We are a regional education authority that equips technical schools by open tender. Pupils will assemble, drive and repair a small tracked video robot, steered from a phone over Wi-Fi.

1. Quantity: 2,000 a year. This is a cheap product, and price weighs heavily in the award.
2. It carries 5 kg on its deck. So loaded, it keeps at least 0.2 m/s on a level floor, climbs a 10 degree ramp and turns on the spot.
3. It crosses door strips 15 mm high.
4. It fits a locker shelf of 300 x 280 mm, 150 mm high, complete with camera. Mass with cells is at most 1.8 kg.
5. Electrical rating: 7.4 V, 21 W, from two protected 18650 cells (18.4 mm diameter, 69 mm long), changed without tools. One charge lasts 40 minutes of driving.
6. It takes the equipment that our courses use:
   - a Wi-Fi controller module with two rows of 15 pins at 2.54 mm, rows 22.86 mm apart
   - a pocket router, 38 x 67 x 19 mm
   - a USB camera, 55 mm wide, 33 mm deep and 26 mm high, looking forward
   - two 12 mm threaded lamps facing forward
7. The deck offers spare M3 holes for pupils' own sensors.
8. Pupils take it apart and restore it with hex keys, a screwdriver and pliers. This includes opening and tightening a track.
9. Use is indoors, on dry floors, at 10 to 35 °C. A blocked track must not damage motor or wiring. One button cuts all power.
10. The maker should be a general light-engineering firm with plastics moulding, machining, casting, sheet and wire work, printing, finishing and electronics assembly in house or nearby, and the usual catalogue suppliers.

## Design

**What 5 kg asks of the tracks**

I budget 1.6 kg for the robot, so 6.6 kg, or 65 N, stands on the floor. I assume a rolling drag of 0.15 of the weight, which is high because small moulded tracks run stiffly. A 10 degree ramp adds 65 x sin 10° = 11 N to 10 N of drag, about 10.4 N a track.

For turning on the spot I take a sideways friction of 0.3. With 164 mm of track on the floor and track centres 204 mm apart, scrubbing adds 0.3 x 65 x 164 / 4 / 204 = 3.9 N a track. That totals 8.8 N, so the ramp governs.

With the payload centred, the worst load on a wheel comes on a door strip, when one wheel a side carries everything: 33 N.

**A raised sprocket and four wheels on the floor**

The sprocket could sit at one end, on the line of the road wheels. Its axis would then be 28 mm up, and the 26 mm motor cap would clear the floor by only 15 mm, with nothing to spare over a door strip. The gearbox shaft would also take knocks from the floor.

I raise the sprocket to 77 mm. Each side then has four wheels on the floor and a fifth at the front, 60 mm up, so the track rises at about 32 degrees to meet a strip. The lowest edge between the tracks is the side plates', at 19 mm.

The price is wrap: the track bends only about 31 degrees over the sprocket, so about two teeth work at once. The tooth flanks are therefore steep, 12 degrees. A driven bar sits 7 degrees beside its tooth, so it is pushed outward by tan 19° = 0.34 of the drive force; whether it stays down at full torque is to be tested.

There is no suspension. At this speed on indoor floors it would add parts without a need.

**Motor and sprocket together**

Nineteen teeth at 8 mm pitch give a pitch radius of 24.3 mm and 152 mm a turn. The ramp then needs 10.4 N x 24.3 mm = 0.25 N m, against the 0.29 N m rating of a 25 mm gearmotor with a 75:1 gearbox. A 24-tooth sprocket would be faster, but at 30.6 mm radius it needs 0.32 N m and overloads the motor.

On 7.4 V the motor turns at about 123 rpm free. Level driving takes about 0.12 N m, which leaves about 104 rpm, or 0.26 m/s.

The motors lie on one line. Each reaches 67 mm inboard of its plate, so 148 mm between the plates leaves 14 mm between their caps. This sets the robot's width.

The sprocket hangs on the gearbox's own bearing. The current limit holds stall torque to about 0.6 N m, or 25 N at the track. That bends the 4 mm shaft, where it leaves the gearbox, with 25 x 25.5 = 640 N mm, or about 100 MPa. With the twist it makes about 130 MPa, half that at rated load, and even mild steel yields only at about 250, so the shaft is safe. Wear of its bearing is the open question: the motor's maker has to state the side load it stands, and under 25 N the hub needs an outer bearing.

**A frame of three sheets**

The frame is an upside-down U of 2 mm 5052 aluminium: a deck and two side plates, bolted through tabs with eight M3 screws. One folded blank would save the bolts. With separate sides, though, a driver reaches both faces of each plate, and a school can replace one side.

A cast or moulded frame needs a large tool for only 2,000 a year. Laser and brake need none.

With 5 kg in the middle, the deck carries 24.5 N x 102 mm = 2,500 N mm across about 122 mm of metal left between its openings. That is 31 MPa. The wheels stand outboard, so each plate splays outward by about 0.6 degrees at full load (33 x 27 x 77 / (70,000 x 92)), and the deck's sag adds about 0.8 (24.5 x 64 x 76 / (70,000 x 128)).

**Wheels that leave room for guide horns**

Each wheel is two 46.5 mm discs, 17 mm apart on brass spacers. The track's horns run between them with 0.6 mm at each face. At 40,000 discs a year a blanking die pays.

A moulded wheel would have fewer pieces and might cost less; I choose discs because pupils can take them apart. A plain bore in 2 mm aluminium would wear on a steel axle, so each disc holds a flanged 4 x 7 x 2.5 mm ball bearing.

The axles are turned stainless steel, 6 mm at the root and 4 mm in the bearings. At the step, 33 N x 11.1 mm gives 59 MPa.

**A track that opens by hand**

A one-piece rubber belt would grip better and run more quietly. It cannot be shortened, and a torn one is scrap. I use 76 acetal links a side on 1.2 mm stainless pins. That is 304,000 links a year, which suits injection moulding, with slides that core the pin holes.

Each pin is tight only in the link's outermost knuckle. A 43 mm pin would end 0.2 mm below the link's outer face, where pliers cannot grip it. The pins are therefore 46 mm long, and their rounded ends stand 2.8 mm out of that face.

The rear axle moves 5.5 mm in a slot. This changes the loop by nearly 11 mm, more than one link, so a worn track can always lose a link and be tightened again. It is set just taut, since more tension only bends the plate.

**Power, stalls and wiring**

Both motors at rated load take 2 x 1.2 A x 7.4 V = 17.8 W. Controller, router, camera and lamps add 3.2 W.

The motor board carries two bridges limited to 2.9 A each, a resettable fuse for each motor and a latching button that opens the main switch. Two blocked tracks draw 6.5 A, too much for a 5 A battery holder, so the holder is ordered with flat springs and leads rated for 7 A.

Motor and signal leads run under the deck and rise through two rubber grommets. The battery pair stays on top and goes through no hole. It does cross the bare edges of several deck openings, so it needs a sleeve, not in the model yet, and chafing there is to be tested. With the main fuse on the motor board, a short there could start a fire. The 5 A main fuse therefore sits in the red lead, in a base screwed to the deck beside the holder. Only about 16 mm of lead is ahead of it, and that crosses no edge of the deck. It is a blade fuse, which pliers pull out. The camera's lead goes down one deck opening and up another, both large enough for its plug.

**Building and repairing it**

1. Lamps, board posts, battery holder and main fuse go on the deck.
2. Each side is built on its plate: motor, sprocket, then axles and wheels. The inner wheel screws are tightened before the wheel goes on, as the plate covers them later.
3. The sides are bolted under the deck, and the tracks are closed with a last pin.
4. Board, controller, router, camera and cells follow from above.

To change a wheel, a pupil opens the track and removes one M2 screw at the axle's tip; the wheel then slides off whole.

**Check against the brief**

The model that follows lacks the load plate, the battery leads' sleeve and the spare screws named here, and is not to be released without them.

- Volume: met; only wheel discs, links, pins and board need tooling or set-up of any weight. Price: not costed; that has to be done before the tender.
- 5 kg payload: met for strength (tripled at a hole or step, 93 MPa in the deck and 177 in the axles, against yields of about 190 and 240), missed for a bulky load. The equipment fills most of the deck, so a bulky load needs a raised plate on the spare holes. Its centre must stay behind the front road wheel, 60 mm ahead of the middle, or the robot may tip forward; coming down the ramp, a load with its centre 200 mm up needs another 35 mm. That plate must therefore come with the robot, rimmed so that such a load cannot tip it on the ramp or in braking, leave the power button in reach and lift off by hand for the cells; 0.2 kg is left for it. Its posts and rims are still to be worked out. On the ramp, a centre 200 mm up may lie at most 60 - 35 = 25 mm ahead of the middle, and braking takes part of that, so the authority has to say how large and how high its loads are. The plate covers router and controller, so Wi-Fi reception under a loaded plate is to be tested.
- Speed: met by calculation at 7.4 V, 0.26 m/s against 0.2. Near the end of a charge, at 6 V, it falls to 0.20 with nothing to spare for losses, so the controller has to end driving at a higher voltage, to be set by test.
- Ramp and turning: met for torque, 0.25 and 0.21 N m against 0.29, or 0.26 and 0.22 with 0.2 kg of load plate. Drag is assumed, and hard acetal grips polished floors poorly, so both are to be tested, as is the sprocket's hold on the track.
- 15 mm strip: clearance met at 19 mm; grip on the edge to be tested.
- Size: met, about 272 x 258 x 139 mm against 300 x 280 x 150, with the longer pins and with 4 mm hook-and-loop pads in place of 1 mm foam. The load plate has to stay below 150 mm too.
- Mass: met; sheet parts 0.48 kg, tracks 0.25, motors 0.20, cells 0.09 and the rest about 0.4 make 1.4, within the 1.6 kg budget, against 1.8, if the load plate stays within 0.2 kg.
- 7.4 V, 21 W: reached exactly with both motors at rated load, before converter losses, so slightly exceeded with them until the controller is programmed to hold the motors back. The ramp, with the load plate, takes only about 17.8 x 0.26 / 0.29 + 3.2 = 19.2 W before them; to be measured.
- Running time: 2.6 Ah x 7.4 V / 21 W = 55 minutes against 40; met by calculation, as long as the controller ends driving with no more than a quarter of the charge left.
- Cells, controller, router, camera, lamps and spare holes: met, with 18.8 mm bays, socket rows 22.86 mm apart, room for router and camera at full size, 12.3 mm lamp holes and a dozen open M3 holes on the left, less the load plate's.
- Hand tools: met. Foam pads under router and camera, adhesive discs over steel holder screws, and threadlocker would all have to be renewed after each removal. Router and camera therefore sit on hook-and-loop pads, the battery holder has nylon screws that need no discs, and most other screws have nylon patches. A patch lasts about five removals, so a bag of spare screws, still to be listed, comes with each robot. Pliers draw a track's pins by their standing ends, which make the robot 258 mm wide; the force is to be tested.
- Blocked track: one is limited to 2.9 A. Two at once can draw 6.5 A, within the holder's 7 A; the 5 A fuse bears that for at least 0.75 s, so the controller's stop comes first. Fuse behaviour at 35 °C is to be tested, and at 10 °C, where resettable fuses trip latest: they are sure to trip only at nearly twice their 1.6 A rating, so 2.9 A may not do it. The controller therefore also stops a driven motor whose encoder has stood still for half a second, until the pupil lets go of the control on the phone.
- One button: met; it opens the switch that feeds everything.
- Dry indoor use: met; boards and gearboxes are unsealed. 10 to 35 °C lies within the 0 to 40 °C usual for routers.
- Maker: met; all that isn't bought is sheet, turned, moulded or wire work, or a board.

design.py (build123d, millimetres) builds the pieces and their assembly, and ends with product, the parts list, where each made piece names the folder of its shop programs. Its other words: bodies: what moves as one, the first standing still; joins: how the copies of a body hold; joints: a tree, each at 0 in the pose drawn; holds_by: the pair that keeps a setting, or hand, or load; couples: gears, screws, belts and cables; rolls: how it runs on the floor; cables: drawn only; order: each copy with the way it comes from, and how far; show: about six seconds of the product at work; along: threaded on before the wire is fixed; in_place: wound, tied or threaded where it sits; carries: the load of its use; yearly: how many are made in a year; spec: the ratings, loads, sizes and flows of such a product; drives: what moves each axis; tools: tool points with their payload; unit: two parts of one bought reducer or screw. Part 1 of 2:

FILE: design.py
"""Tracked Wi-Fi video robot. X points forward, Y to the left, Z up; the origin is on the floor under the deck's middle."""
import math

from build123d import *


UP = (Align.CENTER, Align.CENTER, Align.MIN)
DOWN = (Align.CENTER, Align.CENTER, Align.MAX)
RIGHT, LEFT = -1, 1
SIDES = {RIGHT: "right", LEFT: "left"}

# ---------------------------------------------------------------- sheet
SHEET = 2
M3_CLEAR = 3.4
SMALL_HOLE = 2.7

# ---------------------------------------------------------------- deck
DECK_L, DECK_W, DECK_CORNER = 192, 148, 10
DECK_TOP = 109
DECK_UNDER = DECK_TOP - SHEET
BEND_R = 2.5
FLANGE_W, FLANGE_DEEP, FLANGE_CORNER = 100, 30, 10
FLANGE_FRONT = DECK_L / 2 + BEND_R + SHEET
LAMP_Y, LAMP_Z, LAMP_HOLE = 28, 94.5, 12.3
BOLT_X, BOLT_Y = (32, 60.5), 66
CELL_X = (-60.5, -41)
POST_SPOTS = [(21.5, -18.5), (48.5, -18.5), (29, 23.5), (56.5, 23.5)]
MOTOR_UP, MOTOR_HOLE = (BOLT_X[0], -43), 6  # a screw hole, opened so that the four motor wires pass in one grommet
SIGNAL_UP, SIGNAL_HOLE = (0, 42.5), 14
# holes in all four quarters, on both sides, and single ones: x, y
QUARTER_HOLES = [*((x, y) for x in BOLT_X for y in (-MOTOR_UP[1], BOLT_Y)), *((x, y) for x in (38.5, 54) for y in (48, 61.5)), (10, BOLT_Y), (86.5, 63.5)]
PAIRED_HOLES = [(15.5, 40, M3_CLEAR), (76.5, 40, M3_CLEAR), (-55.5, 6.5, M3_CLEAR), (*SIGNAL_UP, SIGNAL_HOLE), (46, 35.5, 7.5), (69.5, 30.5, 7.5),
                *((x, 10, SMALL_HOLE) for x in (-41, -34.5, -28)), (-34.5, 3.3, SMALL_HOLE), (-34.5, 16.7, SMALL_HOLE), (15, 20.3, SMALL_HOLE), (61, 20.3, SMALL_HOLE)]
SINGLE_HOLES = [(-73, 0, 13), (*MOTOR_UP, MOTOR_HOLE), *((x, 0, M3_CLEAR) for x in (*CELL_X, -51, -26)),
                *((x, y, SMALL_HOLE) for x, y in (*POST_SPOTS, (21.5, 23.5), (36, 23.5), (37, 11), (15, -25.5), (61, -25.5)))]
# slots: middle, length between centres, width, angle
END_SLOT = (86.5, 77, 3.5)
CORNER_SLOT = ((79, 57), 16, 3, 45)
PAIRED_SLOTS = [((0, 56.5), 19, 3), ((-31, 32.5), 19, 3)]
CROSS_SLOT = (44.5, 26, 2.7)
# openings for a standard and a micro servo: x, size along x and y, notches from the middle, notch width, notch end
BIG_SERVO = (-8, 21, 40, (-5, 5), 3, 24)
SMALL_SERVO = (73.5, 12, 24, (0,), 2.7, 15.5)
SERVO_LEAD_WAY = 2

# ---------------------------------------------------------------- track link (x along the track from the bar's pin, y inboard, z away from the wheels)
PITCH, LINKS = 8, 76
KNUCKLE = 1.5
BAR_TOP, PAD_TOP, RIB_TOP = 2.9, 3.4, 2.5
BAR_CROWN = 2.4
LINK_INNER, LINK_OUTER, TAB_END = 19, -24.2, -25
BAR_END_R = (2, 2.8)
FINGERS = [(9.5, 8), (0, 8), (-9.5, 8), (-20, 6.4)]  # y, width at the root
FINGER_TIP, FINGER_PLAY, RIB = 3.4, 0.2, 0.9
HINGE_ROOM = 1.8
PADS, PAD_L = (9.5, -0.5, -10.5), 9
HORN_Y, HORN_ROOT, HORN_TIP, HORN_H = 6.9, (3.6, 2), (2, 1.1), 5.5
PIN_D, PIN_L, PIN_POINT = 1.2, 46, 0.4  # the outer end stands out for pliers
PIN_KNURL = 2  # long, starting 3 from the outer end
PIN_TIGHT, PIN_SLIP, PIN_FREE = 1.19, 1.25, 1.4  # in the bar's outer knuckle, in its other four, and in the fingers
PIN_MOUTH = 0.25
END_SLIT, TAB_GROOVE = (0.8, 1.4), (0.8, 0.5)  # width and floor in the bar's outer end; width and depth in the tab
FREE_HOLE_X = PITCH - (PIN_FREE - PIN_D) / 2  # a taut track has its pitch with the play taken up
DRAFT = 1.5

# ---------------------------------------------------------------- running gear (z outward from the side plate's outer face)
WHEEL_D, WHEEL_GAP, WHEEL_CIRCLE = 46.5, 17, 17
WHEEL_WINDOW = (10.7, 18.4, 67)  # inner and outer radius, angle
WINDOW_CORNER = 1
INDEX_R, INDEX_D = 16.5, 2.5
DISC_HOLE = 3.3
TEETH, TOOTH_TIP_R, TOOTH_ROUND, TOOTH_FILLET = 19, 26.2, 1, 1.2
TOOTH_W, TOOTH_FLANK = 3, 12
PITCH_R = PITCH / 2 / math.sin(math.pi / TEETH)
TOOTH_ROOT_R = PITCH_R - KNUCKLE - 0.03
SPROCKET_GAP, SPROCKET_CIRCLE = 28, 21
SPROCKET_WINDOW = (12.5, 19, 62)
SPACER_AF = 4.7
TRACK_MID = 26
WHEEL_IN, WHEEL_OUT = TRACK_MID - WHEEL_GAP / 2, TRACK_MID + WHEEL_GAP / 2
SPROCKET_IN, SPROCKET_OUT = TRACK_MID - SPROCKET_GAP / 2, TRACK_MID + SPROCKET_GAP / 2
BEARING_BORE, BEARING_D, BEARING_W, BEARING_FLANGE, BEARING_LIP = 4, 7, 2.5, 8.2, 0.6  # MF74ZZ
BEARING_SEAT = BEARING_D - 0.01
AXLE_D, AXLE_SEAT_D, AXLE_FLOAT = 6, 3.98, 0.4
WASHER_D, WASHER_HOLE, WASHER_T = 9, 3.2, 0.8  # ISO 7093 M3, under each axle and each side of the tension slot
AXLE_SHOULDER = WHEEL_IN - SHEET - BEARING_LIP - WASHER_T
AXLE_L = WHEEL_OUT + SHEET + BEARING_LIP + AXLE_FLOAT - WASHER_T
ROOT_THREAD, TIP_THREAD = (3, 7.5, 10), (2, 7, 9)  # size, thread depth, drilled depth
EDGE, LEAD_IN = 0.3, 0.15
HUB_D, HUB_START = 10, 3
HUB_L = SPROCKET_OUT - HUB_START
HUB_BORE = 4  # H7, for the motor's shaft
HUB_THREAD = (4, 15.5, 18)
SET_SCREW_AT, SET_SCREW_L = 3.5, 4
HUB_FLAT, HUB_FLAT_FROM = 4.2, 6.5  # drives the inner disc
HUB_PLAY, M4_CLEAR = 0.15, 4.3
HUB_ANGLE = 90  # from the index hole, so that a key passes the screw heads

ROAD_Z = PAD_TOP + KNUCKLE + WHEEL_D / 2
ROAD_PITCH = 55
ROAD_X = [5 + k * ROAD_PITCH for k in (1, 0, -1)]
FRONT_WHEEL = (111.5, 60)
MOTOR_AT = (30, 77)
SPROCKET_ANGLE = -72  # of the index hole, and of a tooth
WHEEL_ANGLES = {RIGHT: (60, -85, 27, -42, -108), LEFT: (-135, 40, 5, 130, 100)}

# ---------------------------------------------------------------- side plate
PLATE_Y = 76  # outer face
PLATE_HALF, PLATE_BOTTOM = 69, 19
NOTCH_HALF, TAB_W = 23, 15
PLATE_TOP = DECK_UNDER - SHEET - BEND_R  # where the bend begins
TAIL_X, TAIL_TOP, TAIL_ROOT, TAIL_R = -117, 40, 57, 9
NOSE_ROOT, NOSE_TIP, NOSE_R, CHIN_X = 81, (125.5, 64), 7.5, 70
NECK_R, CHIN_R = 5, 15
TENSION_SLOT = (-107, -101.5)  # the rear wheel is drawn back until the track is just taut (10 N by hand, 5 N in the track); more only bends the plate
MOTOR_PILOT, MOTOR_SCREWS = 7.3, 17
GRID_AT, GRID_PITCH, GRID = (-16, 84.5), 8, (6, 2)
VENT_X, VENT_Z, VENT_PITCH, VENT_L, VENT_W, VENT_ANGLE = (-26, 27, 75.5), 50.5, 8, 11, 2.6, 73

# ---------------------------------------------------------------- gearmotor 25GA-370 (z along the shaft from the gearbox's face)
GEARBOX_D, GEARBOX_L, BOSS_D, BOSS_H = 25, 23, 7, 2.5
SHAFT_D, SHAFT_L, SHAFT_FLAT, SHAFT_FLAT_L = 4, 14.5, 3.5, 8
HUB_DEEP = SHAFT_L - SHEET - HUB_START  # pushed home on the shaft's end, the sprocket stands in line with the wheels
GEARBOX_FACE, CRIMP_D, CRIMP_AT = 2, 2.5, 3
CAN_D, CAN_L = 24.4, 31
CAN_END = -GEARBOX_L - CAN_L
ENCODER_T, CAP_D, CAP_L = 1.2, 26, 13
ENCODER_BACK = CAN_END - ENCODER_T
MOTOR_SOCKET_R = 10  # from the motor's axis to the back of its socket
GEAR_RATIO = 75

# ---------------------------------------------------------------- motor board and controller (board coordinates are the deck's)
POST_H, POST_AF, BOARD_T, BOARD_HOLE = 5, 4, 1.6, 2.2
BOARD_X, BOARD_Y, BOARD_CORNER = (17, 62), (-31, 31), 1.5
BOARD_Z = DECK_TOP + POST_H
BOARD_TOP = BOARD_Z + BOARD_T
TERMINAL_X, TERMINAL_Y, TERMINAL_PITCH = (29.5, 49.5), -26.5, 5
TERMINAL_DEEP, TERMINAL_H, TERMINAL_WIRE_Z, TERMINAL_DRILL = 8, 10.5, 4, 1.3
POLE_X = [x + (k - 1.5) * TERMINAL_PITCH for x in TERMINAL_X for k in range(4)]
HEADER_PITCH, HEADER_DRILL = 2.54, 1
MODULE_AT, MODULE_PINS, MODULE_ROWS = (30.5, 7), 15, 9 * HEADER_PITCH
MODULE_W, MODULE_L, MODULE_T = 25.6, 48, 1.4
SOCKET_H, HEADER_BAR, HEADER_PIN = 8.5, 2.5, 0.64
FIELD_AT, FIELD = (53, 3.5), (5, 8)
SWITCH_AT, SWITCH_PITCH, SWITCH_DRILL = (57, -15), (HEADER_PITCH, 5), 0.9
SWITCH_W, SWITCH_H, SWITCH_OUT, SWITCH_STEM, SWITCH_TRAVEL = 7, 7.2, 12, 3, 2.5
PH = PH_PITCH, PH_DEEP, PH_H, PH_MATED = 2, 4.5, 6, 8  # JST PH, 2 A
XH = XH_PITCH, XH_DEEP, XH_H, XH_MATED = 2.5, 5.75, 7, 9.8  # JST XH, 3 A with 22 AWG
PH_DRILL, PLUG_SEAT, GRIP = 0.75, 1.5, 0.03
MOTOR_POLES = 6
MOTOR_SOCKET_L = (MOTOR_POLES + 1) * XH_PITCH
ENCODER_SOCKETS = {LEFT: (49.2, 19), RIGHT: (49.2, 25.5)}
LAMP_SOCKETS = {LEFT: (58.2, 18.5), RIGHT: (58.2, 28.3)}

# ---------------------------------------------------------------- deck equipment
HOLDER_W, HOLDER_L, HOLDER_H, HOLDER_FLOOR, HOLDER_END = 41, 77, 20, 2.4, 1.6
HOLDER_WALL, HOLDER_LIP, HOLDER_MIDDLE = 13, 17.5, 15.5  # heights of the upright sides, their lips and the wall between the cells
LIP_LEAN, LIP_CATCH, LIP_RELIEF, FINGER_NOTCH = 1.2, 0.4, 3, 26
LEAD_NOTCH, LEAD_OFF, LEAD_Z = (3.6, 4.5), 2.2, 1
HOLDER_SEAT = 1.8  # top of the countersunk screws, clear of the cells
SCREW_WAY = 8.4  # hole above each of those screws
HOLDER_X = sum(CELL_X) / 2
CELL_D, CELL_L, BAY_D = 18.4, 69, 18.8  # 18650 with protection circuit, which adds 4 to the bare cell
CELL_Z = HOLDER_FLOOR + CELL_D / 2
CONTACT_D, CONTACT_T, EYELET_D, EYELET_SUNK = 9, 0.5, 5.5, 0.7
LEAF_W, LEAF_T, LEAF_BEND = 8, 0.25, 1  # the minus contacts are flat springs, which carry 7 A
LEAF_FOOT, LEAF_TOP, LEAF_ARM, LEAF_TIP = 3, 8, 12, (1.5, 45)  # below and above the cell's axis; the arm's length; the tip's length and angle
LEAF_PRESS = 0.2  # into the cell, as drawn
TAPE = (16, 24, 4)  # hook and loop, whose halves part by hand
FUSE_AT, FUSE_OFF, FUSE_BASE, FUSE_LUG = (-38.5, -48), (-8.4, -2), (7, 14, 12), 3.5  # a spare hole; from there to the base's middle; the base's size; its lug's radius
FUSE_HEAD, FUSE_BLADE, FUSE_PITCH = (3.8, 10.9, 8.8), (0.8, 2.8, 6.9), 8
ROUTER_AT, ROUTER, ROUTER_CORNER, ROUTER_SEAM = (-8, -53), (38, 67, 19), 5, 7
USB_A_X, MICRO_USB_X, PORT_Z = -7, 9, 9  # ports in the router's inner end
CAMERA_X, CAMERA_Y, CAMERA_H, CAMERA_CORNER = (67, 97), (-24, 31), 23, 3.5
CAMERA_FOOT, CAMERA_FRONT, CAMERA_SPLIT = 3, 10, 6
CAMERA_Z = DECK_TOP + TAPE[2] + CAMERA_FOOT + CAMERA_H / 2
CAMERA_PAD = (84, 6)
LENS_Y, LENS_D, LENS_OUT = 18.5, 16, 2.5
BUTTON_AT, BUTTON_D = (76, -9), 9
SEAM = 0.4
POWER_WIRE, SIGNAL_WIRE, USB_LEAD = 1.3, 1, 3  # 22 and 26 AWG
SIGNAL_GROMMET, MOTOR_GROMMET = (SIGNAL_HOLE, 10, 18, 2), (MOTOR_HOLE, 4, 9, 1.5)  # hole, bore, diameter and thickness of the lips
LAMP_D, LAMP_OUT, LAMP_THREAD, LAMP_BACK, LAMP_WASHER = (14, 12.5), 8, 12, 9, 0.8


def polar(radius, angle):
    return radius * math.cos(math.radians(angle)), radius * math.sin(math.radians(angle))


def grid(at, pitch, count):
    return [(at[0] + (i - (count[0] - 1) / 2) * pitch[0], at[1] + (j - (count[1] - 1) / 2) * pitch[1]) for i in range(count[0]) for j in range(count[1])]


# ================================================================ the track's way round the wheels
def track_way(rear_x):
    """Pins (x, z) of a taut track: off the sprocket, forward round the wheels and back. Also how far the last pin misses its seat."""
    seat = lambda k: tuple(c + v for c, v in zip(MOTOR_AT, polar(PITCH_R, SPROCKET_ANGLE + (k + 0.5) * 360 / TEETH)))
    first = round((90 - SPROCKET_ANGLE) * TEETH / 360 - 0.5)
    wheels, reach = [FRONT_WHEEL, (ROAD_X[0], ROAD_Z), (rear_x, ROAD_Z)], WHEEL_D / 2 + KNUCKLE
    pins, heading = [seat(first + 1), seat(first), seat(first - 1)], 0
    while len(pins) <= LINKS:
        x, z = pins[-1]
        aims = [math.atan2(c[1] - z, c[0] - x) + math.asin(min(reach / math.dist(c, (x, z)), 1)) for c in wheels]
        aims.append(math.atan2(pins[0][1] - z, pins[0][0] - x))
        turns = [(heading - a + 0.5) % math.tau - 0.5 for a in aims[:2]]
        if len(turns) > 1 and turns[1] < turns[0] + 1e-9:
            wheels.pop(0)
        heading -= min(turns)
        pins.append((x + PITCH * math.cos(heading), z + PITCH * math.sin(heading)))
    return pins[:-1], (pins[0][0] - pins[-1][0]) * math.cos(heading) + (pins[0][1] - pins[-1][1]) * math.sin(heading)


def tensioned():
    """Where the rear axle stands in its slot when the track is taut."""
    tight, slack = TENSION_SLOT
    for _ in range(30):
        middle = (tight + slack) / 2
        tight, slack = (middle, slack) if track_way(middle)[1] > 0 else (tight, middle)
    return slack


REAR_X = tensioned()
PINS = track_way(REAR_X)[0]
AXLES = [FRONT_WHEEL, *((x, ROAD_Z) for x in (*ROAD_X, REAR_X))]


# ================================================================ frame
def deck_sketch():
    with BuildSketch() as deck:
        RectangleRounded(DECK_L, DECK_W, DECK_CORNER)
        with Locations(*[(i * x, j * y) for x, y in QUARTER_HOLES for i in (-1, 1) for j in SIDES]):
            Circle(M3_CLEAR / 2, mode=Mode.SUBTRACT)
        for x, y, d in (*SINGLE_HOLES, *((x, j * y, d) for x, y, d in PAIRED_HOLES for j in SIDES)):
            with Locations((x, y)):
                Circle(d / 2, mode=Mode.SUBTRACT)
        for x, length, width in (END_SLOT, (-END_SLOT[0], *END_SLOT[1:]), CROSS_SLOT):
            with Locations((x, 0)):
                SlotCenterToCenter(length, width, rotation=90, mode=Mode.SUBTRACT)
        for (x, y), length, width in PAIRED_SLOTS:
            with Locations((x, y), (x, -y)):
                SlotCenterToCenter(length, width, mode=Mode.SUBTRACT)
        (x, y), length, width, angle = CORNER_SLOT
        for i in (-1, 1):
            for j in SIDES:
                with Locations((i * x, j * y)):
                    SlotCenterToCenter(length, width, rotation=-i * j * angle, mode=Mode.SUBTRACT)
        for x, along, across, notches, width, end in (BIG_SERVO, SMALL_SERVO):
            with Locations((x, 0)):
                RectangleRounded(along, across, 0.5, mode=Mode.SUBTRACT)
            with Locations(*[(x + n, 0) for n in notches]):
                SlotOverall(2 * end, width, rotation=90, mode=Mode.SUBTRACT)
        with Locations((BIG_SERVO[0], BIG_SERVO[2] / 2)):
            Rectangle(BIG_SERVO[3][1] - BIG_SERVO[3][0], 2 * SERVO_LEAD_WAY, mode=Mode.SUBTRACT)
    return deck.sketch


def flange_sketch():
    """The lamp flange below its bend, seen from the front: x across the robot, y up."""
    with BuildSketch() as flange:
        with Locations((0, DECK_TOP - FLANGE_DEEP)):
            Rectangle(FLANGE_W, FLANGE_DEEP - SHEET - BEND_R, align=(Align.CENTER, Align.MIN))
        fillet(flange.vertices().group_by(Axis.Y)[0], FLANGE_CORNER)
        with Locations((-LAMP_Y, LAMP_Z), (LAMP_Y, LAMP_Z)):
            Circle(LAMP_HOLE / 2, mode=Mode.SUBTRACT)
    return flange.sketch


def bend_sketch(way):
    """A quarter ring about the origin, above it and to one side."""
    with BuildSketch() as bend:
        Circle(BEND_R + SHEET)
        Circle(BEND_R, mode=Mode.SUBTRACT)
        Rectangle(10, 10, align=(Align.MIN if way > 0 else Align.MAX, Align.MIN), mode=Mode.INTERSECT)
    return bend.sketch


def make_deck():
    with BuildPart() as deck:
        extrude(Plane.XY.offset(DECK_UNDER) * deck_sketch(), amount=SHEET)
        extrude(Plane.XZ * Pos(DECK_L / 2, DECK_UNDER - BEND_R) * bend_sketch(1), amount=FLANGE_W / 2, both=True)
        extrude(Plane.YZ.offset(FLANGE_FRONT - SHEET) * flange_sketch(), amount=SHEET)
    return deck.part


def side_sketch():
    """A side plate below its bends: x forward, y up."""
    corners = [((-PLATE_HALF, PLATE_TOP), 0), ((-PLATE_HALF, TAIL_ROOT), TAIL_R), ((TAIL_X, TAIL_TOP), TAIL_R), ((TAIL_X, PLATE_BOTTOM), TAIL_R),
               ((CHIN_X, PLATE_BOTTOM), CHIN_R), (NOSE_TIP, NOSE_R), ((PLATE_HALF, NOSE_ROOT), NECK_R), ((PLATE_HALF, PLATE_TOP), 0)]
    with BuildSketch() as side:
        Polygon(*[spot for spot, _ in corners], align=None)
        for spot, radius in corners[1:-1]:
            fillet(side.vertices().sort_by_distance(spot)[0], radius)
        with Locations(*AXLES[:-1]):
            Circle(DISC_HOLE / 2, mode=Mode.SUBTRACT)
        with Locations((sum(TENSION_SLOT) / 2, ROAD_Z)):
            SlotCenterToCenter(TENSION_SLOT[1] - TENSION_SLOT[0], DISC_HOLE, mode=Mode.SUBTRACT)
        with Locations(MOTOR_AT):
            Circle(MOTOR_PILOT / 2, mode=Mode.SUBTRACT)
            with GridLocations(MOTOR_SCREWS, 0, 2, 1):
                Circle(M3_CLEAR / 2, mode=Mode.SUBTRACT)
        with Locations(GRID_AT):
            with GridLocations(GRID_PITCH, GRID_PITCH, *GRID):
                Circle(SMALL_HOLE / 2, mode=Mode.SUBTRACT)
        with Locations(*[(x, VENT_Z) for x in VENT_X]):
            with GridLocations(VENT_PITCH, 0, 3, 1):
                SlotCenterToCenter(VENT_L, VENT_W, rotation=VENT_ANGLE, mode=Mode.SUBTRACT)
    return side.sketch


def tab_sketch():
    """The flats of both tabs: x forward, y inboard from the end of the bend."""
    with BuildSketch() as tabs:
        with GridLocations(PLATE_HALF + NOTCH_HALF, 0, 2, 1):
            Rectangle(PLATE_HALF - NOTCH_HALF, TAB_W - SHEET - BEND_R, align=(Align.CENTER, Align.MIN))
        fillet(tabs.vertices().group_by(Axis.Y)[-1], 1)
        with Locations(*[(i * x, PLATE_Y - SHEET - BEND_R - BOLT_Y) for x in BOLT_X for i in (-1, 1)]):
            Circle(M3_CLEAR / 2, mode=Mode.SUBTRACT)
    return tabs.sketch


def make_right_side_plate():
    bend_y = -PLATE_Y + SHEET + BEND_R
    with BuildPart() as plate:
        extrude(Plane.XZ.offset(PLATE_Y - SHEET) * side_sketch(), amount=SHEET)
        for x in (-PLATE_HALF, NOTCH_HALF):
            extrude(Plane.YZ.offset(x) * Pos(bend_y, PLATE_TOP) * bend_sketch(-1), amount=PLATE_HALF - NOTCH_HALF)
        extrude(Pos(0, bend_y, DECK_UNDER - SHEET) * tab_sketch(), amount=SHEET)
    return plate.part


def make_left_side_plate():
    right = make_right_side_plate()
    with BuildPart() as plate:
        add(right)
        mirror(about=Plane.XZ, mode=Mode.REPLACE)
    return plate.part


# ================================================================ wheels and sprockets
def disc_openings(window, circle):
    """Three windows, three screw holes in the spokes and the index hole, which lies on +x."""
    inner, outer, angle = window
    with BuildSketch() as one:
        Circle(outer)
        Circle(inner, mode=Mode.SUBTRACT)
        Polygon((0, 0), polar(2 * outer, -angle / 2), polar(2 * outer, angle / 2), align=None, mode=Mode.INTERSECT)
        fillet(one.vertices(), WINDOW_CORNER)
    with BuildSketch() as openings:
        with PolarLocations(0, 3, start_angle=60):
            add(one.sketch)
        with PolarLocations(circle / 2, 3):
            Circle(DISC_HOLE / 2)
        with Locations((INDEX_R, 0)):
            Circle(INDEX_D / 2)
    return openings.sketch


def make_wheel_disc():
    openings = disc_openings(WHEEL_WINDOW, WHEEL_CIRCLE)
    with BuildPart() as disc:
        Cylinder(WHEEL_D / 2, SHEET, align=UP)
        extrude(openings, amount=SHEET, mode=Mode.SUBTRACT)
        with Locations((0, 0, SHEET)):
            CounterSinkHole(BEARING_SEAT / 2, BEARING_D / 2 + EDGE, counter_sink_angle=90)
    return disc.part


def sprocket_sketch():
    openings = disc_openings(SPROCKET_WINDOW, SPROCKET_CIRCLE)
    half = lambda radius: TOOTH_W / 2 + (PITCH_R - radius) * math.tan(math.radians(TOOTH_FLANK))
    foot, top = TOOTH_ROOT_R - 1, TOOTH_TIP_R + 1
    with BuildSketch() as sprocket:
        Circle(TOOTH_ROOT_R)
        with PolarLocations(0, TEETH):
            Polygon((foot, -half(foot)), (top, -half(top)), (top, half(top)), (foot, half(foot)), align=None)
        Circle(TOOTH_TIP_R, mode=Mode.INTERSECT)
        fillet([v for v in sprocket.vertices() if math.hypot(v.X, v.Y) > PITCH_R and abs(v.Y) > 0.01], TOOTH_ROUND)
        fillet([v for v in sprocket.vertices() if math.hypot(v.X, v.Y) < PITCH_R], TOOTH_FILLET)
        add(openings, mode=Mode.SUBTRACT)
    return sprocket.sketch


def make_outer_sprocket_disc():
    outline = sprocket_sketch()
    with BuildPart() as disc:
        extrude(outline, amount=SHEET)
        Hole(M4_CLEAR / 2)
    return disc.part


def make_inner_sprocket_disc():
    outline = sprocket_sketch()
    with BuildPart() as disc:
        extrude(outline, amount=SHEET)
        with BuildSketch():
            Circle(HUB_D / 2 + HUB_PLAY)
            with PolarLocations(HUB_FLAT + HUB_PLAY, 1, start_angle=HUB_ANGLE):
                Rectangle(HUB_D, HUB_D, align=(Align.MIN, Align.CENTER), mode=Mode.SUBTRACT)
        extrude(amount=SHEET, mode=Mode.SUBTRACT)
    return disc.part


def tapped_hole(size, thread, drilled):
    """Half the section of a blind tapped hole that runs up y from the origin, with the drill's point."""
    core = (size - {2: 0.4, 3: 0.5, 4: 0.7}[size]) / 2
    return [(0, 0), (size / 2 + LEAD_IN, 0), (size / 2, LEAD_IN), (size / 2, thread), (core, thread), (core, drilled), (0, drilled + 0.6 * core)]


def make_axle():
    with BuildPart() as axle:
        Cylinder(AXLE_D / 2, AXLE_SHOULDER, align=UP)
        Cylinder(AXLE_SEAT_D / 2, AXLE_L, align=UP)
        ends = axle.edges().filter_by(GeomType.CIRCLE).sort_by(Axis.Z)
        chamfer([ends[0], ends[-1]], EDGE)
        with BuildSketch(Plane.XZ):
            Polygon(*tapped_hole(*ROOT_THREAD), align=None)
            Polygon(*[(r, AXLE_L - z) for r, z in tapped_hole(*TIP_THREAD)[::-1]], align=None)
        revolve(axis=Axis.Z, mode=Mode.SUBTRACT)
    return axle.part


def make_hub():
    with BuildPart() as hub:
        Cylinder(HUB_D / 2, HUB_L, align=UP)
        chamfer(hub.edges().filter_by(GeomType.CIRCLE), EDGE)
        with BuildSketch(Plane.XZ):
            Polygon((0, 0), (HUB_BORE / 2 + EDGE, 0), (HUB_BORE / 2, EDGE), (HUB_BORE / 2, HUB_DEEP), (0, HUB_DEEP), align=None)
            Polygon(*[(r, HUB_L - z) for r, z in tapped_hole(*HUB_THREAD)[::-1]], align=None)
        revolve(axis=Axis.Z, mode=Mode.SUBTRACT)
        with Locations((0, 0, SET_SCREW_AT)):
            Cylinder(3 / 2, HUB_D, rotation=(0, 90, 0), mode=Mode.SUBTRACT)
        with Locations((HUB_FLAT, 0, HUB_FLAT_FROM)):
            Box(HUB_D, HUB_D, HUB_L, align=(Align.MIN, Align.CENTER, Align.MIN), mode=Mode.SUBTRACT)
    return hub.part


# ================================================================ track
def link_notches():
    """The room under the bar for the finger tips of the link behind."""
    with BuildPart() as notches:
        with Locations(*[(0, y, HINGE_ROOM) for y, _ in FINGERS]):
            Box(2 * HINGE_ROOM, FINGER_TIP + 2 * FINGER_PLAY, HINGE_ROOM + KNUCKLE, align=DOWN)
    return notches.part


def tab_groove():
    with BuildPart() as groove:
        with Locations((PITCH / 2, TAB_END, 0)):
            Box(TAB_GROOVE[0], FINGERS[-1][0] - FINGERS[-1][1] / 2 - TAB_END, TAB_GROOVE[1], align=(Align.CENTER, Align.MIN, Align.MAX))
    return groove.part


def link_body():
    """A link without its pin holes."""
    notches, groove, neck = link_notches(), tab_groove(), PITCH - HINGE_ROOM
    with BuildPart() as link:
        # cross bar, round where the sprocket takes it, with rounded ends and three pads
        with BuildSketch(Plane.XZ.offset(-LINK_INNER)):
            Circle(KNUCKLE)
            Polygon((-KNUCKLE, 0), (KNUCKLE, 0), (BAR_CROWN / 2, BAR_TOP), (-BAR_CROWN / 2, BAR_TOP), align=None)
        extrude(amount=LINK_INNER - LINK_OUTER)
        with BuildSketch(Plane.YZ) as side:
            Polygon((LINK_OUTER, -2 * KNUCKLE), (LINK_INNER, -2 * KNUCKLE), (LINK_INNER, BAR_TOP), (LINK_OUTER, BAR_TOP), align=None)
            for y, radius in zip((LINK_INNER, LINK_OUTER), BAR_END_R):
                fillet(side.vertices().sort_by_distance((y, BAR_TOP))[0], radius)
        extrude(amount=2 * KNUCKLE, both=True, mode=Mode.INTERSECT)
        with BuildSketch(*[Plane.XZ.offset(-y) for y in PADS]):
            with Locations((0, BAR_TOP)):
                Trapezoid(BAR_CROWN, 1, 80, align=(Align.CENTER, Align.MIN))
            Circle(PAD_TOP, mode=Mode.INTERSECT)
        extrude(amount=PAD_L / 2, both=True)
        # the flat that the wheels run on, and the tab at the outer edge
        with BuildSketch(Plane.XY.offset(-KNUCKLE)):
            for y, width in FINGERS:
                with Locations((0, y)):
                    Rectangle(neck, width, align=(Align.MIN, Align.CENTER))
            with Locations((HINGE_ROOM, TAB_END)):
                Rectangle(neck - HINGE_ROOM, FINGERS[-1][0] - TAB_END, align=(Align.MIN, Align.MIN))
        extrude(amount=KNUCKLE)
        with Locations((0, LINK_OUTER, END_SLIT[1])):
            Box(END_SLIT[0], BAR_END_R[1], BAR_TOP, align=(Align.CENTER, Align.MIN, Align.MIN), mode=Mode.SUBTRACT)
        # fingers: two ribs round a pocket, which meet in a knuckle
        for y, width in FINGERS:
            half = lambda x: width / 2 - (width - FINGER_TIP) / 2 * x / neck
            with BuildSketch():
                Polygon((0, y - half(0)), (neck, y - half(neck)), (neck, y + half(neck)), (0, y + half(0)), align=None)
            extrude(amount=RIB_TOP, taper=DRAFT)
            with BuildSketch(Plane.XZ.offset(-y)):
                with Locations((PITCH, 0)):
                    Circle(KNUCKLE)
                    Rectangle(HINGE_ROOM + 0.2, 2 * KNUCKLE, align=(Align.MAX, Align.CENTER))
            extrude(amount=FINGER_TIP / 2, both=True)
            near, far = HINGE_ROOM + RIB, neck - RIB
            with BuildSketch(Plane.XY.offset(RIB_TOP)):
                Polygon((near, y - half(near) + RIB), (far, y - half(far) + RIB), (far, y + half(far) - RIB), (near, y + half(near) - RIB), align=None)
            extrude(amount=-RIB_TOP, taper=DRAFT, mode=Mode.SUBTRACT)
        # guide horns, which run between the discs of the wheels
        for y in (-HORN_Y, HORN_Y):
            for size, z in ((HORN_ROOT, -KNUCKLE), (HORN_TIP, -KNUCKLE - HORN_H)):
                with BuildSketch(Plane.XY.offset(z)):
                    with Locations((PITCH / 2, y)):
                        Rectangle(*size)
            loft()
        fillet(link.edges().group_by(Axis.Z)[0].filter_by(Axis.Y), 0.8)
        add([notches, groove], mode=Mode.SUBTRACT)
    return link.part


def make_track_link():
    """The pin goes in from the outer edge, and only that knuckle grips it."""
    body, grip_end = link_body(), FINGERS[-1][0]
    with BuildPart() as link:
        add(body)
        with BuildSketch():
            Polygon((0, LINK_OUTER), (PIN_TIGHT / 2 + PIN_MOUTH, LINK_OUTER), (PIN_TIGHT / 2, LINK_OUTER + PIN_MOUTH), (PIN_TIGHT / 2, grip_end),
                    (PIN_SLIP / 2, grip_end), (PIN_SLIP / 2, LINK_INNER), (0, LINK_INNER), align=None)
        revolve(axis=Axis.Y, mode=Mode.SUBTRACT)
        with Locations((FREE_HOLE_X, 0, 0)):
            Cylinder(PIN_FREE / 2, -2 * TAB_END, rotation=(90, 0, 0), mode=Mode.SUBTRACT)
    return link.part


def make_track_pin():
    with BuildPart() as pin:
        Cylinder(PIN_D / 2, PIN_L, align=UP)
        fillet(pin.edges().filter_by(GeomType.CIRCLE), PIN_POINT)
    return pin.part


# ================================================================ standard parts
def cap_screw(d, length, head, key):
    """ISO 4762."""
    with BuildPart() as screw:
        Cylinder(head / 2, d, align=UP)
        Cylinder(d / 2, length, align=DOWN)
        ends = screw.edges().filter_by(GeomType.CIRCLE).sort_by(Axis.Z)
        chamfer([ends[0], ends[-1]], d / 10)
        with BuildSketch(Plane.XY.offset(d)):
            RegularPolygon(key / 2, 6, major_radius=False)
        extrude(amount=-0.55 * d, mode=Mode.SUBTRACT)
    return screw.part


def make_button_screw():
    """ISO 7380 M3x5."""
    with BuildPart() as screw:
        with BuildSketch(Plane.XZ):
            with BuildLine():
                Polyline((1.2, 1.65), (0, 1.65), (0, -5), (1.15, -5), (1.5, -4.65), (1.5, 0), (2.85, 0), (2.85, 0.3))
                RadiusArc((2.85, 0.3), (1.2, 1.65), -3)
            make_face()
        revolve(axis=Axis.Z)
        with BuildSketch(Plane.XY.offset(1.65)):
            RegularPolygon(1, 6, major_radius=False)
        extrude(amount=-1.1, mode=Mode.SUBTRACT)
    return screw.part


def pan_screw(d, length, head, high, collar=0):
    """ISO 7045, or with a collar under its head."""
    with BuildPart() as screw:
        Cylinder(head / 2, high, align=UP)
        fillet(screw.edges().sort_by(Axis.Z)[-1], 0.5 * high)
        if collar:
            Cylinder(collar / 2, 0.4, align=UP)
        Cylinder(d / 2, length, align=DOWN)
        chamfer(screw.edges().sort_by(Axis.Z)[0], d / 8)
        with BuildSketch(Plane.XY.offset(high)):
            Rectangle(0.55 * head, 0.13 * head)
            Rectangle(0.13 * head, 0.55 * head)
        extrude(amount=-0.6 * high, mode=Mode.SUBTRACT)
    return screw.part


def make_countersunk_screw():
    """M3x8, slotted, of nylon."""
    with BuildPart() as screw:
        with BuildSketch(Plane.XZ):
            Polygon((0, 0), (0, -8), (1.2, -8), (1.5, -7.7), (1.5, -1.25), (2.75, 0), align=None)
        revolve(axis=Axis.Z)
        Box(6, 0.8, 1.6, mode=Mode.SUBTRACT)
    return screw.part


def make_set_screw():
    """ISO 4026 M3."""
    with BuildPart() as screw:
        Cylinder(1.5, SET_SCREW_L, align=DOWN)
        chamfer(screw.edges().sort_by(Axis.Z)[0], 0.36)
        with BuildSketch():
            RegularPolygon(0.75, 6, major_radius=False)
        extrude(amount=-1.5, mode=Mode.SUBTRACT)
    return screw.part


def hexagon(d, flats, length):
    """A nut or a spacer, tapped through."""
    with BuildPart() as piece:
        Cylinder(0.59 * flats, length, align=UP)
        chamfer(piece.edges().filter_by(GeomType.CIRCLE), 0.07 * flats)
        with BuildSketch():
            RegularPolygon(flats / 2, 6, major_radius=False)
        extrude(amount=length, mode=Mode.INTERSECT)
        Hole(d / 2)
    return piece.part


def make_axle_washer():
    with BuildPart() as washer:
        Cylinder(WASHER_D / 2, WASHER_T, align=UP)
        Hole(WASHER_HOLE / 2)
    return washer.part


def make_bearing_inner_ring():
    with BuildPart() as ring:
        Cylinder(2.45, BEARING_W, align=UP)
        Hole(BEARING_BORE / 2)
    return ring.part


def make_bearing_outer_ring():
    """With its shields; the flange lies on z = 0."""
    with BuildPart() as ring:
        Cylinder(BEARING_D / 2, BEARING_W, align=UP)
        chamfer(ring.edges().sort_by(Axis.Z)[-1], 0.15)
        Cylinder(BEARING_FLANGE / 2, BEARING_LIP, align=UP)
        Hole(2.48)
        with Locations((0, 0, 0), (0, 0, BEARING_W)):
            Cylinder(3.1, 0.5, mode=Mode.SUBTRACT)
    return ring.part


# ================================================================ gearmotor, bought as a unit
def make_gearbox():
    with BuildPart() as box:
        Cylinder(GEARBOX_D / 2, GEARBOX_L, align=DOWN)
        chamfer(box.edges().filter_by(GeomType.CIRCLE), EDGE)
        Cylinder(BOSS_D / 2, BOSS_H, align=UP)
        chamfer(box.edges().sort_by(Axis.Z)[-1], EDGE)
        for top, long in ((-4, 10), (-15.5, 6)):  # rooms of the spur stages, each side of the middle plate
            with Locations((0, 0, top)):
                Cylinder(GEARBOX_D / 2 - 0.8, long, align=DOWN, mode=Mode.SUBTRACT)
        with Locations((0, 0, -GEARBOX_FACE)):  # seam between the face and the sleeve
            Torus(GEARBOX_D / 2, SEAM / 2, mode=Mode.SUBTRACT)
        with Locations((0, 0, CRIMP_AT - GEARBOX_L)):
            with PolarLocations(GEARBOX_D / 2, 3, start_angle=60):
                Cylinder(CRIMP_D / 2, 2 * SEAM, rotation=(0, 90, 0), mode=Mode.SUBTRACT)
        Hole(SHAFT_D / 2 + 0.02)
        with GridLocations(MOTOR_SCREWS, 0, 2, 1):
            Cylinder(3 / 2, 4, align=DOWN, mode=Mode.SUBTRACT)
    return box.part


def make_output_shaft():
    with BuildPart() as shaft:
        with Locations((0, 0, SHAFT_L)):
            Cylinder(SHAFT_D / 2 - 0.01, SHAFT_L + 16.7, align=DOWN)
        chamfer(shaft.edges().sort_by(Axis.Z)[-1], EDGE)
        with Locations((0, 0, -4.1)):
            Cylinder(6.5, 3, align=DOWN)  # last wheel
            Cylinder(3, 9.8, align=DOWN)
        with Locations((SHAFT_FLAT - SHAFT_D / 2, 0, SHAFT_L)):
            Box(SHAFT_D, SHAFT_D, SHAFT_FLAT_L, align=(Align.MIN, Align.CENTER, Align.MAX), mode=Mode.SUBTRACT)
    return shaft.part


def make_motor_stator():
    with BuildPart() as can:
        with Locations((0, 0, -GEARBOX_L)):
            Cylinder(CAN_D / 2, CAN_L, align=DOWN)
        fillet(can.edges().filter_by(GeomType.CIRCLE), 0.8)
        with Locations((0, 0, -GEARBOX_L - 2)):
            Cylinder(8.3, CAN_L - 4, align=DOWN, mode=Mode.SUBTRACT)  # bore of the magnets
        Hole(1.02, depth=-CAN_END)
    return can.part


def make_motor_rotor():
    with BuildPart() as rotor:
        for d, top, bottom in ((2, -17, ENCODER_BACK - 5), (4, -17, -21), (16, -GEARBOX_L - 4, CAN_END + 8), (5, -GEARBOX_L - 2.1, CAN_END + 2.1)):  # shaft, pinion, armature, commutator
            with Locations((0, 0, top)):
                Cylinder(d / 2, top - bottom, align=DOWN)
    return rotor.part


def make_encoder_magnet():
    with BuildPart() as magnet:
        with Locations((0, 0, ENCODER_BACK - 2)):
            Cylinder(7, 3, align=DOWN)
        Hole(1, depth=CAP_L - CAN_END)
    return magnet.part


def make_encoder_board():
    with BuildPart() as board:
        with BuildSketch(Plane.XY.offset(CAN_END)):
            Circle(CAN_D / 2)
            Rectangle(MOTOR_SOCKET_R + XH_H, MOTOR_SOCKET_L, align=(Align.MIN, Align.CENTER))
            Circle(2.5, mode=Mode.SUBTRACT)
        extrude(amount=-ENCODER_T)
        with Locations((0, 0, ENCODER_BACK)):
            with PolarLocations(8.5, 2, start_angle=157.5, angular_range=90):
                Box(1.5, 4, 4.5, align=DOWN)  # Hall sensors, a quarter of a pulse apart
    return board.part


def make_encoder_cap():
    with BuildPart() as cap:
        with Locations((0, 0, CAN_END + 2)):
            Cylinder(CAP_D / 2, CAP_L + 2, align=DOWN)
        fillet(cap.edges().sort_by(Axis.Z)[0], 1.5)
        with Locations((0, 0, CAN_END + 2)):
            Cylinder(CAN_D / 2, CAP_L + 1, align=DOWN, mode=Mode.SUBTRACT)
            Box(CAP_D, MOTOR_SOCKET_L + 0.4, 2.4 + ENCODER_T + XH_DEEP, align=(Align.MIN, Align.CENTER, Align.MAX), mode=Mode.SUBTRACT)
    return cap.part


# ================================================================ plugs and sockets
def jst_socket(series, poles, tails=True):
    pitch, deep, high, _ = series
    with BuildPart() as socket:
        Box((poles + 1) * pitch - 0.1, deep, high, align=UP)
        with Locations((0, 0, PLUG_SEAT)):
            Box((poles + 0.4) * pitch, deep - 1.1, high, align=UP, mode=Mode.SUBTRACT)
            Box((poles - 1) * pitch, deep, high, align=(Align.CENTER, Align.MAX, Align.MIN), mode=Mode.SUBTRACT)  # keyway
        if tails:
            with GridLocations(pitch, 0, poles, 1):
                Box(0.5, 0.5, 3.4, align=DOWN)
    return socket.part


def jst_plug(series, poles):
    pitch, deep, high, mated = series
    with BuildPart() as plug:
        with Locations((0, 0, PLUG_SEAT)):
            Box((poles + 0.4) * pitch, deep - 1.1 + GRIP, mated - PLUG_SEAT, align=UP)
            Box((poles - 1) * pitch - 0.2, deep / 2, mated - PLUG_SEAT, align=(Align.CENTER, Align.MAX, Align.MIN))  # key
        with Locations((0, 0, high + 1)):
            Box((poles + 1) * pitch - 0.2, deep - 1.1, mated - high - 1, align=UP)
    return plug.part


def usb_plug(shell, grip):
    """The grip's front lies on z = 0, the shell points to -z."""
    with BuildPart() as plug:
        with BuildSketch():
            RectangleRounded(*grip[:2], 2)
        extrude(amount=grip[2] - 4)
        Cylinder(2.5, grip[2], align=UP)
        Box(shell[0], shell[1] + GRIP, shell[2], align=DOWN)
    return plug.part


USB_A = ((12, 4.5, 10), (16, 8, 24))
MICRO_USB = ((6.85, 1.8, 5.5), (10.6, 7, 18))


def grommet(hole, bore, diameter, lip):
    """z = 0 is the deck's middle plane."""
    with BuildPart() as ring:
        with Locations((0, 0, (SHEET + lip) / 2), (0, 0, -(SHEET + lip) / 2)):
            Cylinder(diameter / 2, lip)
        fillet(ring.edges(), 0.4 * lip)
        Cylinder(hole / 2, SHEET)
        Cylinder(bore / 2, SHEET + 2 * lip, mode=Mode.SUBTRACT)
    return ring.part


# ================================================================ motor board
def board_holes():
    """x, y and diameter of the holes for the posts and for the parts that stand on the board."""
    return [*((x, y, BOARD_HOLE) for x, y in POST_SPOTS),
            *((x, TERMINAL_Y, TERMINAL_DRILL) for x in POLE_X),
            *((x, y, HEADER_DRILL) for x, y in grid(MODULE_AT, (MODULE_ROWS, HEADER_PITCH), (2, MODULE_PINS)) + grid(FIELD_AT, (HEADER_PITCH, HEADER_PITCH), FIELD)),
            *((x, y, SWITCH_DRILL) for x, y in grid(SWITCH_AT, SWITCH_PITCH, (3, 2))),
            *((x, y, PH_DRILL) for spots, poles in ((ENCODER_SOCKETS, 4), (LAMP_SOCKETS, 2)) for at in spots.values() for x, y in grid(at, (PH_PITCH, 0), (poles, 1)))]


def make_motor_board():
    holes = board_holes()
    with BuildPart() as board:
        with BuildSketch():
            with Locations((sum(BOARD_X) / 2, sum(BOARD_Y) / 2)):
                RectangleRounded(BOARD_X[1] - BOARD_X[0], BOARD_Y[1] - BOARD_Y[0], BOARD_CORNER)
            for d in {hole[2] for hole in holes}:
                with Locations(*[hole[:2] for hole in holes if hole[2] == d]):
                    Circle(d / 2, mode=Mode.SUBTRACT)
        extrude(amount=BOARD_T)
    return board.part


def make_terminal_housing():
    half = TERMINAL_DEEP / 2
    with BuildPart() as housing:
        with BuildSketch(Plane.YZ):
            Polygon((-half, 0), (half, 0), (half, 7.5), (half - 1, TERMINAL_H), (2 - half, TERMINAL_H), (-half, 7.5), align=None)
        extrude(amount=2 * TERMINAL_PITCH - 0.1, both=True)
        with GridLocations(TERMINAL_PITCH, 0, 4, 1):
            with Locations((0, -half, 1.5)):
                Box(3.2, TERMINAL_DEEP - 1.5, 5.2, align=(Align.CENTER, Align.MIN, Align.MIN), mode=Mode.SUBTRACT)
            with Locations((0, 0, 6)):
                Cylinder(1.8, TERMINAL_H, align=UP, mode=Mode.SUBTRACT)
            Cylinder(0.5, 4, mode=Mode.SUBTRACT)
        with Locations((0, 0, 7.5)):  # grooves between the poles
            with GridLocations(TERMINAL_PITCH, TERMINAL_DEEP, 3, 2):
                Box(SEAM, 4, TERMINAL_H, align=UP, mode=Mode.SUBTRACT)
    return housing.part


def make_terminal_clamp():
    """One pole: cage, screw and solder pin."""
    with BuildPart() as clamp:
        with Locations((0, -0.5, 1.5)):
            Box(3.2, 6, 5.2, align=UP)
        with Locations((0, -1.5, TERMINAL_WIRE_Z)):
            Box(2.4, 4, 2.6, mode=Mode.SUBTRACT)
        with Locations((0, 0, 6.7)):
            Cylinder(1.7, TERMINAL_H - 7.5, align=UP)
        with Locations((0, 0, TERMINAL_H - 0.8)):
            Box(4, 0.6, 1.6, mode=Mode.SUBTRACT)
        with Locations((0, 0, 1.5)):
            Cylinder(0.5, 5, align=DOWN)
    return clamp.part


def make_socket_strip():
    with BuildPart() as strip:
        Box(2.5, MODULE_PINS * HEADER_PITCH, SOCKET_H, align=UP)
        with GridLocations(0, HEADER_PITCH, 1, MODULE_PINS):
            Box(0.6, 0.4, 3, align=DOWN)
            with Locations((0, 0, SOCKET_H)):
                Box(HEADER_PIN - GRIP, HEADER_PIN, 6.5, align=DOWN, mode=Mode.SUBTRACT)
    return strip.part


def make_header_field():
    with BuildPart() as field:
        Box(FIELD[0] * HEADER_PITCH, FIELD[1] * HEADER_PITCH, HEADER_BAR, align=UP)
        with GridLocations(HEADER_PITCH, HEADER_PITCH, *FIELD):
            Box(HEADER_PIN, HEADER_PIN, 3, align=DOWN)
            with Locations((0, 0, HEADER_BAR)):
                Box(HEADER_PIN - GRIP, HEADER_PIN, 2, align=DOWN, mode=Mode.SUBTRACT)
    return field.part


def make_header_pins():
    with BuildPart() as pins:
        with Locations((0, 0, HEADER_BAR - 2)):
            with GridLocations(HEADER_PITCH, HEADER_PITCH, *FIELD):
                Box(HEADER_PIN, HEADER_PIN, 8, align=UP)
    return pins.part


def make_switch_body():
    with BuildPart() as body:
        Box(SWITCH_W, SWITCH_W, SWITCH_H, align=UP)
        chamfer(body.faces().sort_by(Axis.Z)[-1].edges(), EDGE)
        with Locations((0, 0, SWITCH_H)):
            Box(SWITCH_STEM + 0.2, SWITCH_STEM + 0.2, 1, align=DOWN, mode=Mode.SUBTRACT)
        with Locations((0, 0, SWITCH_H - 0.7)):
            Box(SWITCH_STEM + 1.2, SWITCH_STEM + 1.2, SWITCH_TRAVEL + 1.1, align=DOWN, mode=Mode.SUBTRACT)
        with GridLocations(*SWITCH_PITCH, 3, 2):
            Box(0.6, 0.3, 3.4, align=DOWN)
    return body.part


def make_switch_stem():
    with BuildPart() as stem:
        with Locations((0, 0, SWITCH_H - 1.75)):
            Box(SWITCH_STEM + 1, SWITCH_STEM + 1, 1, align=UP)
            Box(SWITCH_STEM, SWITCH_STEM, SWITCH_OUT - SWITCH_H + 1.75, align=UP)
        chamfer(stem.faces().sort_by(Axis.Z)[-1].edges(), EDGE)
    return stem.part


# ================================================================ controller module, bought; z = 0 is the top of the socket strips
MODULE_TOP = HEADER_BAR + MODULE_T


def make_module_board():
    with BuildPart() as module:
        with BuildSketch(Plane.XY.offset(HEADER_BAR)):
            RectangleRounded(MODULE_W, MODULE_L, 2)
            with GridLocations(20.5, 43.5, 2, 2):
                Circle(1.5, mode=Mode.SUBTRACT)
        extrude(amount=MODULE_T)
        with GridLocations(MODULE_ROWS, 0, 2, 1):
            Box(2.5, MODULE_PINS * HEADER_PITCH, HEADER_BAR, align=UP)
        for spot, size in (((0, 12), (16, 24, 0.8)), ((3, -10), (5, 5, 0.9)), ((-5, -8), (3.5, 6.5, 1.6)), ((-5.5, -14.5), (2.8, 3.5, 1.8))):  # radio, USB bridge, regulator, capacitor
            with Locations((*spot, MODULE_TOP)):
                Box(*size, align=UP)
        with GridLocations(MODULE_ROWS, HEADER_PITCH, 2, MODULE_PINS):
            Box(HEADER_PIN, HEADER_PIN, 2 * MODULE_TOP, mode=Mode.SUBTRACT)
    return module.part


def make_module_pins():
    """One row."""
    with BuildPart() as pins:
        with Locations((0, 0, -6)):
            with GridLocations(0, HEADER_PITCH, 1, MODULE_PINS):
                Box(HEADER_PIN, HEADER_PIN, 6 + MODULE_TOP + 1.5, align=UP)
    return pins.part


def make_module_shield():
    with BuildPart() as shield:
        with Locations((0, 8.5, MODULE_TOP + 0.8)):
            Box(12, 15, 2.4, align=UP)
        fillet(shield.faces().sort_by(Axis.Z)[-1].edges(), 0.4)
    return shield.part


def make_module_usb_socket():
    with BuildPart() as socket:
        with Locations((0, 2.5 - MODULE_L / 2, MODULE_TOP)):
            Box(7.5, 5.6, 2.6, align=UP)
            with Locations((0, -0.5, 0.35)):
                Box(6.9, 5, 1.9, align=UP, mode=Mode.SUBTRACT)
    return socket.part


def make_module_button():
    with BuildPart() as button:
        Box(3, 4, 1.4, align=UP)
        Cylinder(0.8, 2, align=UP)
    return button.part


# ================================================================ battery holder, bought; the cells lie along y
CELL_OFF = (CELL_X[1] - CELL_X[0]) / 2
HOLDER_INSIDE = HOLDER_L / 2 - HOLDER_END

def make_holder_tray():
    half, lips = HOLDER_W / 2, 2 * (HOLDER_INSIDE - LIP_RELIEF)
    with BuildPart() as tray:
        # end walls, and between them the sides, whose lips lean in over the cells
        with BuildSketch(Plane.XZ.offset(HOLDER_INSIDE), Plane.XZ.offset(-HOLDER_L / 2)):
            with Locations((0, HOLDER_H / 2)):
                RectangleRounded(HOLDER_W, HOLDER_H, 2.5)
        extrude(amount=HOLDER_END)
        with BuildSketch(Plane.XZ) as section:
            Polygon((-half, 0), (half, 0), (half, HOLDER_WALL), (half - LIP_LEAN, HOLDER_LIP), (LIP_LEAN - half, HOLDER_LIP), (-half, HOLDER_WALL), align=None)
            fillet(section.vertices().group_by(Axis.Y)[0], 2.5)
            fillet([v for v in section.vertices() if abs(v.Y - HOLDER_WALL) < 0.01], 8)
            with Locations(*[(x, HOLDER_FLOOR + BAY_D / 2) for x in (-CELL_OFF, CELL_OFF)]):
                Circle(BAY_D / 2, mode=Mode.SUBTRACT)
                Rectangle(CELL_D - 2 * LIP_CATCH, HOLDER_H, align=(Align.CENTER, Align.MIN), mode=Mode.SUBTRACT)
            with Locations((0, HOLDER_MIDDLE)):
                Rectangle(2 * CELL_OFF, HOLDER_H, align=(Align.CENTER, Align.MIN), mode=Mode.SUBTRACT)
        extrude(amount=HOLDER_INSIDE, both=True)
        # a notch for the fingers in each side, and reliefs that free the lips from the end walls
        with BuildSketch(Plane.YZ.offset(CELL_OFF), Plane.YZ.offset(-CELL_OFF - HOLDER_W)):
            with Locations((0, HOLDER_LIP)):
                Trapezoid(FINGER_NOTCH, HOLDER_LIP - HOLDER_WALL, 55, rotation=180, align=(Align.CENTER, Align.MIN))
        extrude(amount=HOLDER_W, mode=Mode.SUBTRACT)
        with Locations((0, 0, HOLDER_WALL + 1)):
            with GridLocations(0, lips + LIP_RELIEF, 1, 2):
                Box(HOLDER_W, LIP_RELIEF, HOLDER_H, align=UP, mode=Mode.SUBTRACT)
        with Locations((-CELL_OFF, 0, HOLDER_SEAT), (CELL_OFF, 0, HOLDER_SEAT)):
            CounterSinkHole(M3_CLEAR / 2, 2.75, counter_sink_angle=90)
            Cylinder(SCREW_WAY / 2, HOLDER_H, align=UP, mode=Mode.SUBTRACT)
        # sunk seats of the eyelets
        with Locations((-CELL_OFF, 0, CELL_Z), (CELL_OFF, 0, CELL_Z)):
            Cylinder(1.5, HOLDER_L, rotation=(90, 0, 0), mode=Mode.SUBTRACT)
            with GridLocations(0, HOLDER_L, 1, 2):
                Cylinder(EYELET_D / 2 + 1, 2 * EYELET_SUNK, rotation=(90, 0, 0), mode=Mode.SUBTRACT)
        # the leads run down inside one end wall and leave by two notches; the link between the cells passes a slot in the other
        with Locations((0, -HOLDER_INSIDE, 0)):
            Box(2 * CELL_OFF, LIP_RELIEF, HOLDER_H, align=(Align.CENTER, Align.MIN, Align.MIN), mode=Mode.SUBTRACT)
            with GridLocations(2 * LEAD_OFF, 0, 2, 1):
                Box(LEAD_NOTCH[0], 2 * HOLDER_END, LEAD_NOTCH[1], align=UP, mode=Mode.SUBTRACT)
        with Locations((0, HOLDER_INSIDE, CELL_Z)):
            Box(2, 4 * HOLDER_END, CONTACT_D, mode=Mode.SUBTRACT)
    return tray.part


def make_holder_contact():
    """An eyelet through the end wall; z points into the tray from the wall's inner face."""
    wall = HOLDER_END - EYELET_SUNK
    with BuildPart() as contact:
        Cylinder(CONTACT_D / 2, CONTACT_T, align=UP)
        Cylinder(1.5, wall, align=DOWN)
        with Locations((0, 0, -wall)):
            Cylinder(EYELET_D / 2, 0.4, align=DOWN)
            Cylinder(1, 1.2, mode=Mode.SUBTRACT)
    return contact.part


def make_holder_spring():
    """A hairpin of strip on its eyelet, y upward, as fitted. Free, its arm stands 5 further out, and is the cell's lead-in."""
    back, radius = CONTACT_T + LEAF_T / 2, LEAF_BEND + LEAF_T / 2
    crest = 2 * HOLDER_INSIDE - CONTACT_T - CELL_L + LEAF_PRESS - LEAF_T / 2
    lean = math.degrees(math.asin((crest - back - 2 * radius) / LEAF_ARM))
    with BuildPart() as spring:
        with BuildSketch(Plane.YZ):
            with BuildLine():
                foot = Line((-LEAF_FOOT, back), (LEAF_TOP - LEAF_BEND - LEAF_T, back))
                fold = JernArc(foot @ 1, foot % 1, radius, 180 - lean)
                arm = PolarLine(fold @ 1, LEAF_ARM, 180 - lean)
                nose = JernArc(arm @ 1, arm % 1, radius, lean + LEAF_TIP[1])
                PolarLine(nose @ 1, LEAF_TIP[0], 180 + LEAF_TIP[1])
            trace(line_width=LEAF_T)
        extrude(amount=LEAF_W / 2, both=True)
    return spring.part


def make_fuse_holder():
    """For the red lead, beside the battery holder; the hole in its lug is the origin."""
    thick, wide, deep = FUSE_BLADE
    with BuildPart() as holder:
        with Locations((*FUSE_OFF, 0)):
            Box(*FUSE_BASE, align=UP)
        Cylinder(FUSE_LUG, SHEET, align=UP)
        Box(-FUSE_OFF[0], 2 * FUSE_LUG, SHEET, align=(Align.MAX, Align.CENTER, Align.MIN))
        Hole(M3_CLEAR / 2)
        with Locations((*FUSE_OFF, FUSE_BASE[2])):
            with GridLocations(0, FUSE_PITCH, 1, 2):
                Box(thick - GRIP, wide, deep + 0.1, align=DOWN, mode=Mode.SUBTRACT)
    return holder.part


def make_fuse():
    """A mini blade fuse; z = 0 is the underside of its head."""
    with BuildPart() as fuse:
        Box(*FUSE_HEAD, align=UP)
        with GridLocations(0, FUSE_PITCH, 1, 2):
            Box(*FUSE_BLADE, align=DOWN)
    return fuse.part


def make_cell():
    with BuildPart() as cell:
        Cylinder(CELL_D / 2, CELL_L - 1.2, align=UP)
        chamfer(cell.edges().filter_by(GeomType.CIRCLE), 0.45)
        Cylinder(3.3, CELL_L, align=UP)
    return cell.part


# ================================================================ router and camera, bought
def make_tape():
    with BuildPart() as tape:
        Box(*TAPE, align=UP)
    return tape.part


def router_case(keep):
    wide, long, high = ROUTER
    with BuildPart() as case:
        with BuildSketch():
            RectangleRounded(wide, long, ROUTER_CORNER)
        extrude(amount=high)
        fillet(case.edges().filter_by(Plane.XY), 2.5)
        with BuildSketch(Plane.XY.offset(1.5)):
            RectangleRounded(wide - 3, long - 3, ROUTER_CORNER - 1.5)
        extrude(amount=high - 3, mode=Mode.SUBTRACT)
        with Locations((0, 0, 1.5)):
            with GridLocations(wide - 10, long - 24, 2, 2):
                Cylinder(2, 3, align=UP)
        for x, (shell, _) in ((USB_A_X, USB_A), (MICRO_USB_X, MICRO_USB)):
            with Locations((x, long / 2, PORT_Z)):
                Box(shell[0] + 0.4, 4, shell[1] + 0.4, mode=Mode.SUBTRACT)
        split(bisect_by=Plane.XY.offset(ROUTER_SEAM), keep=keep)
    return case.part
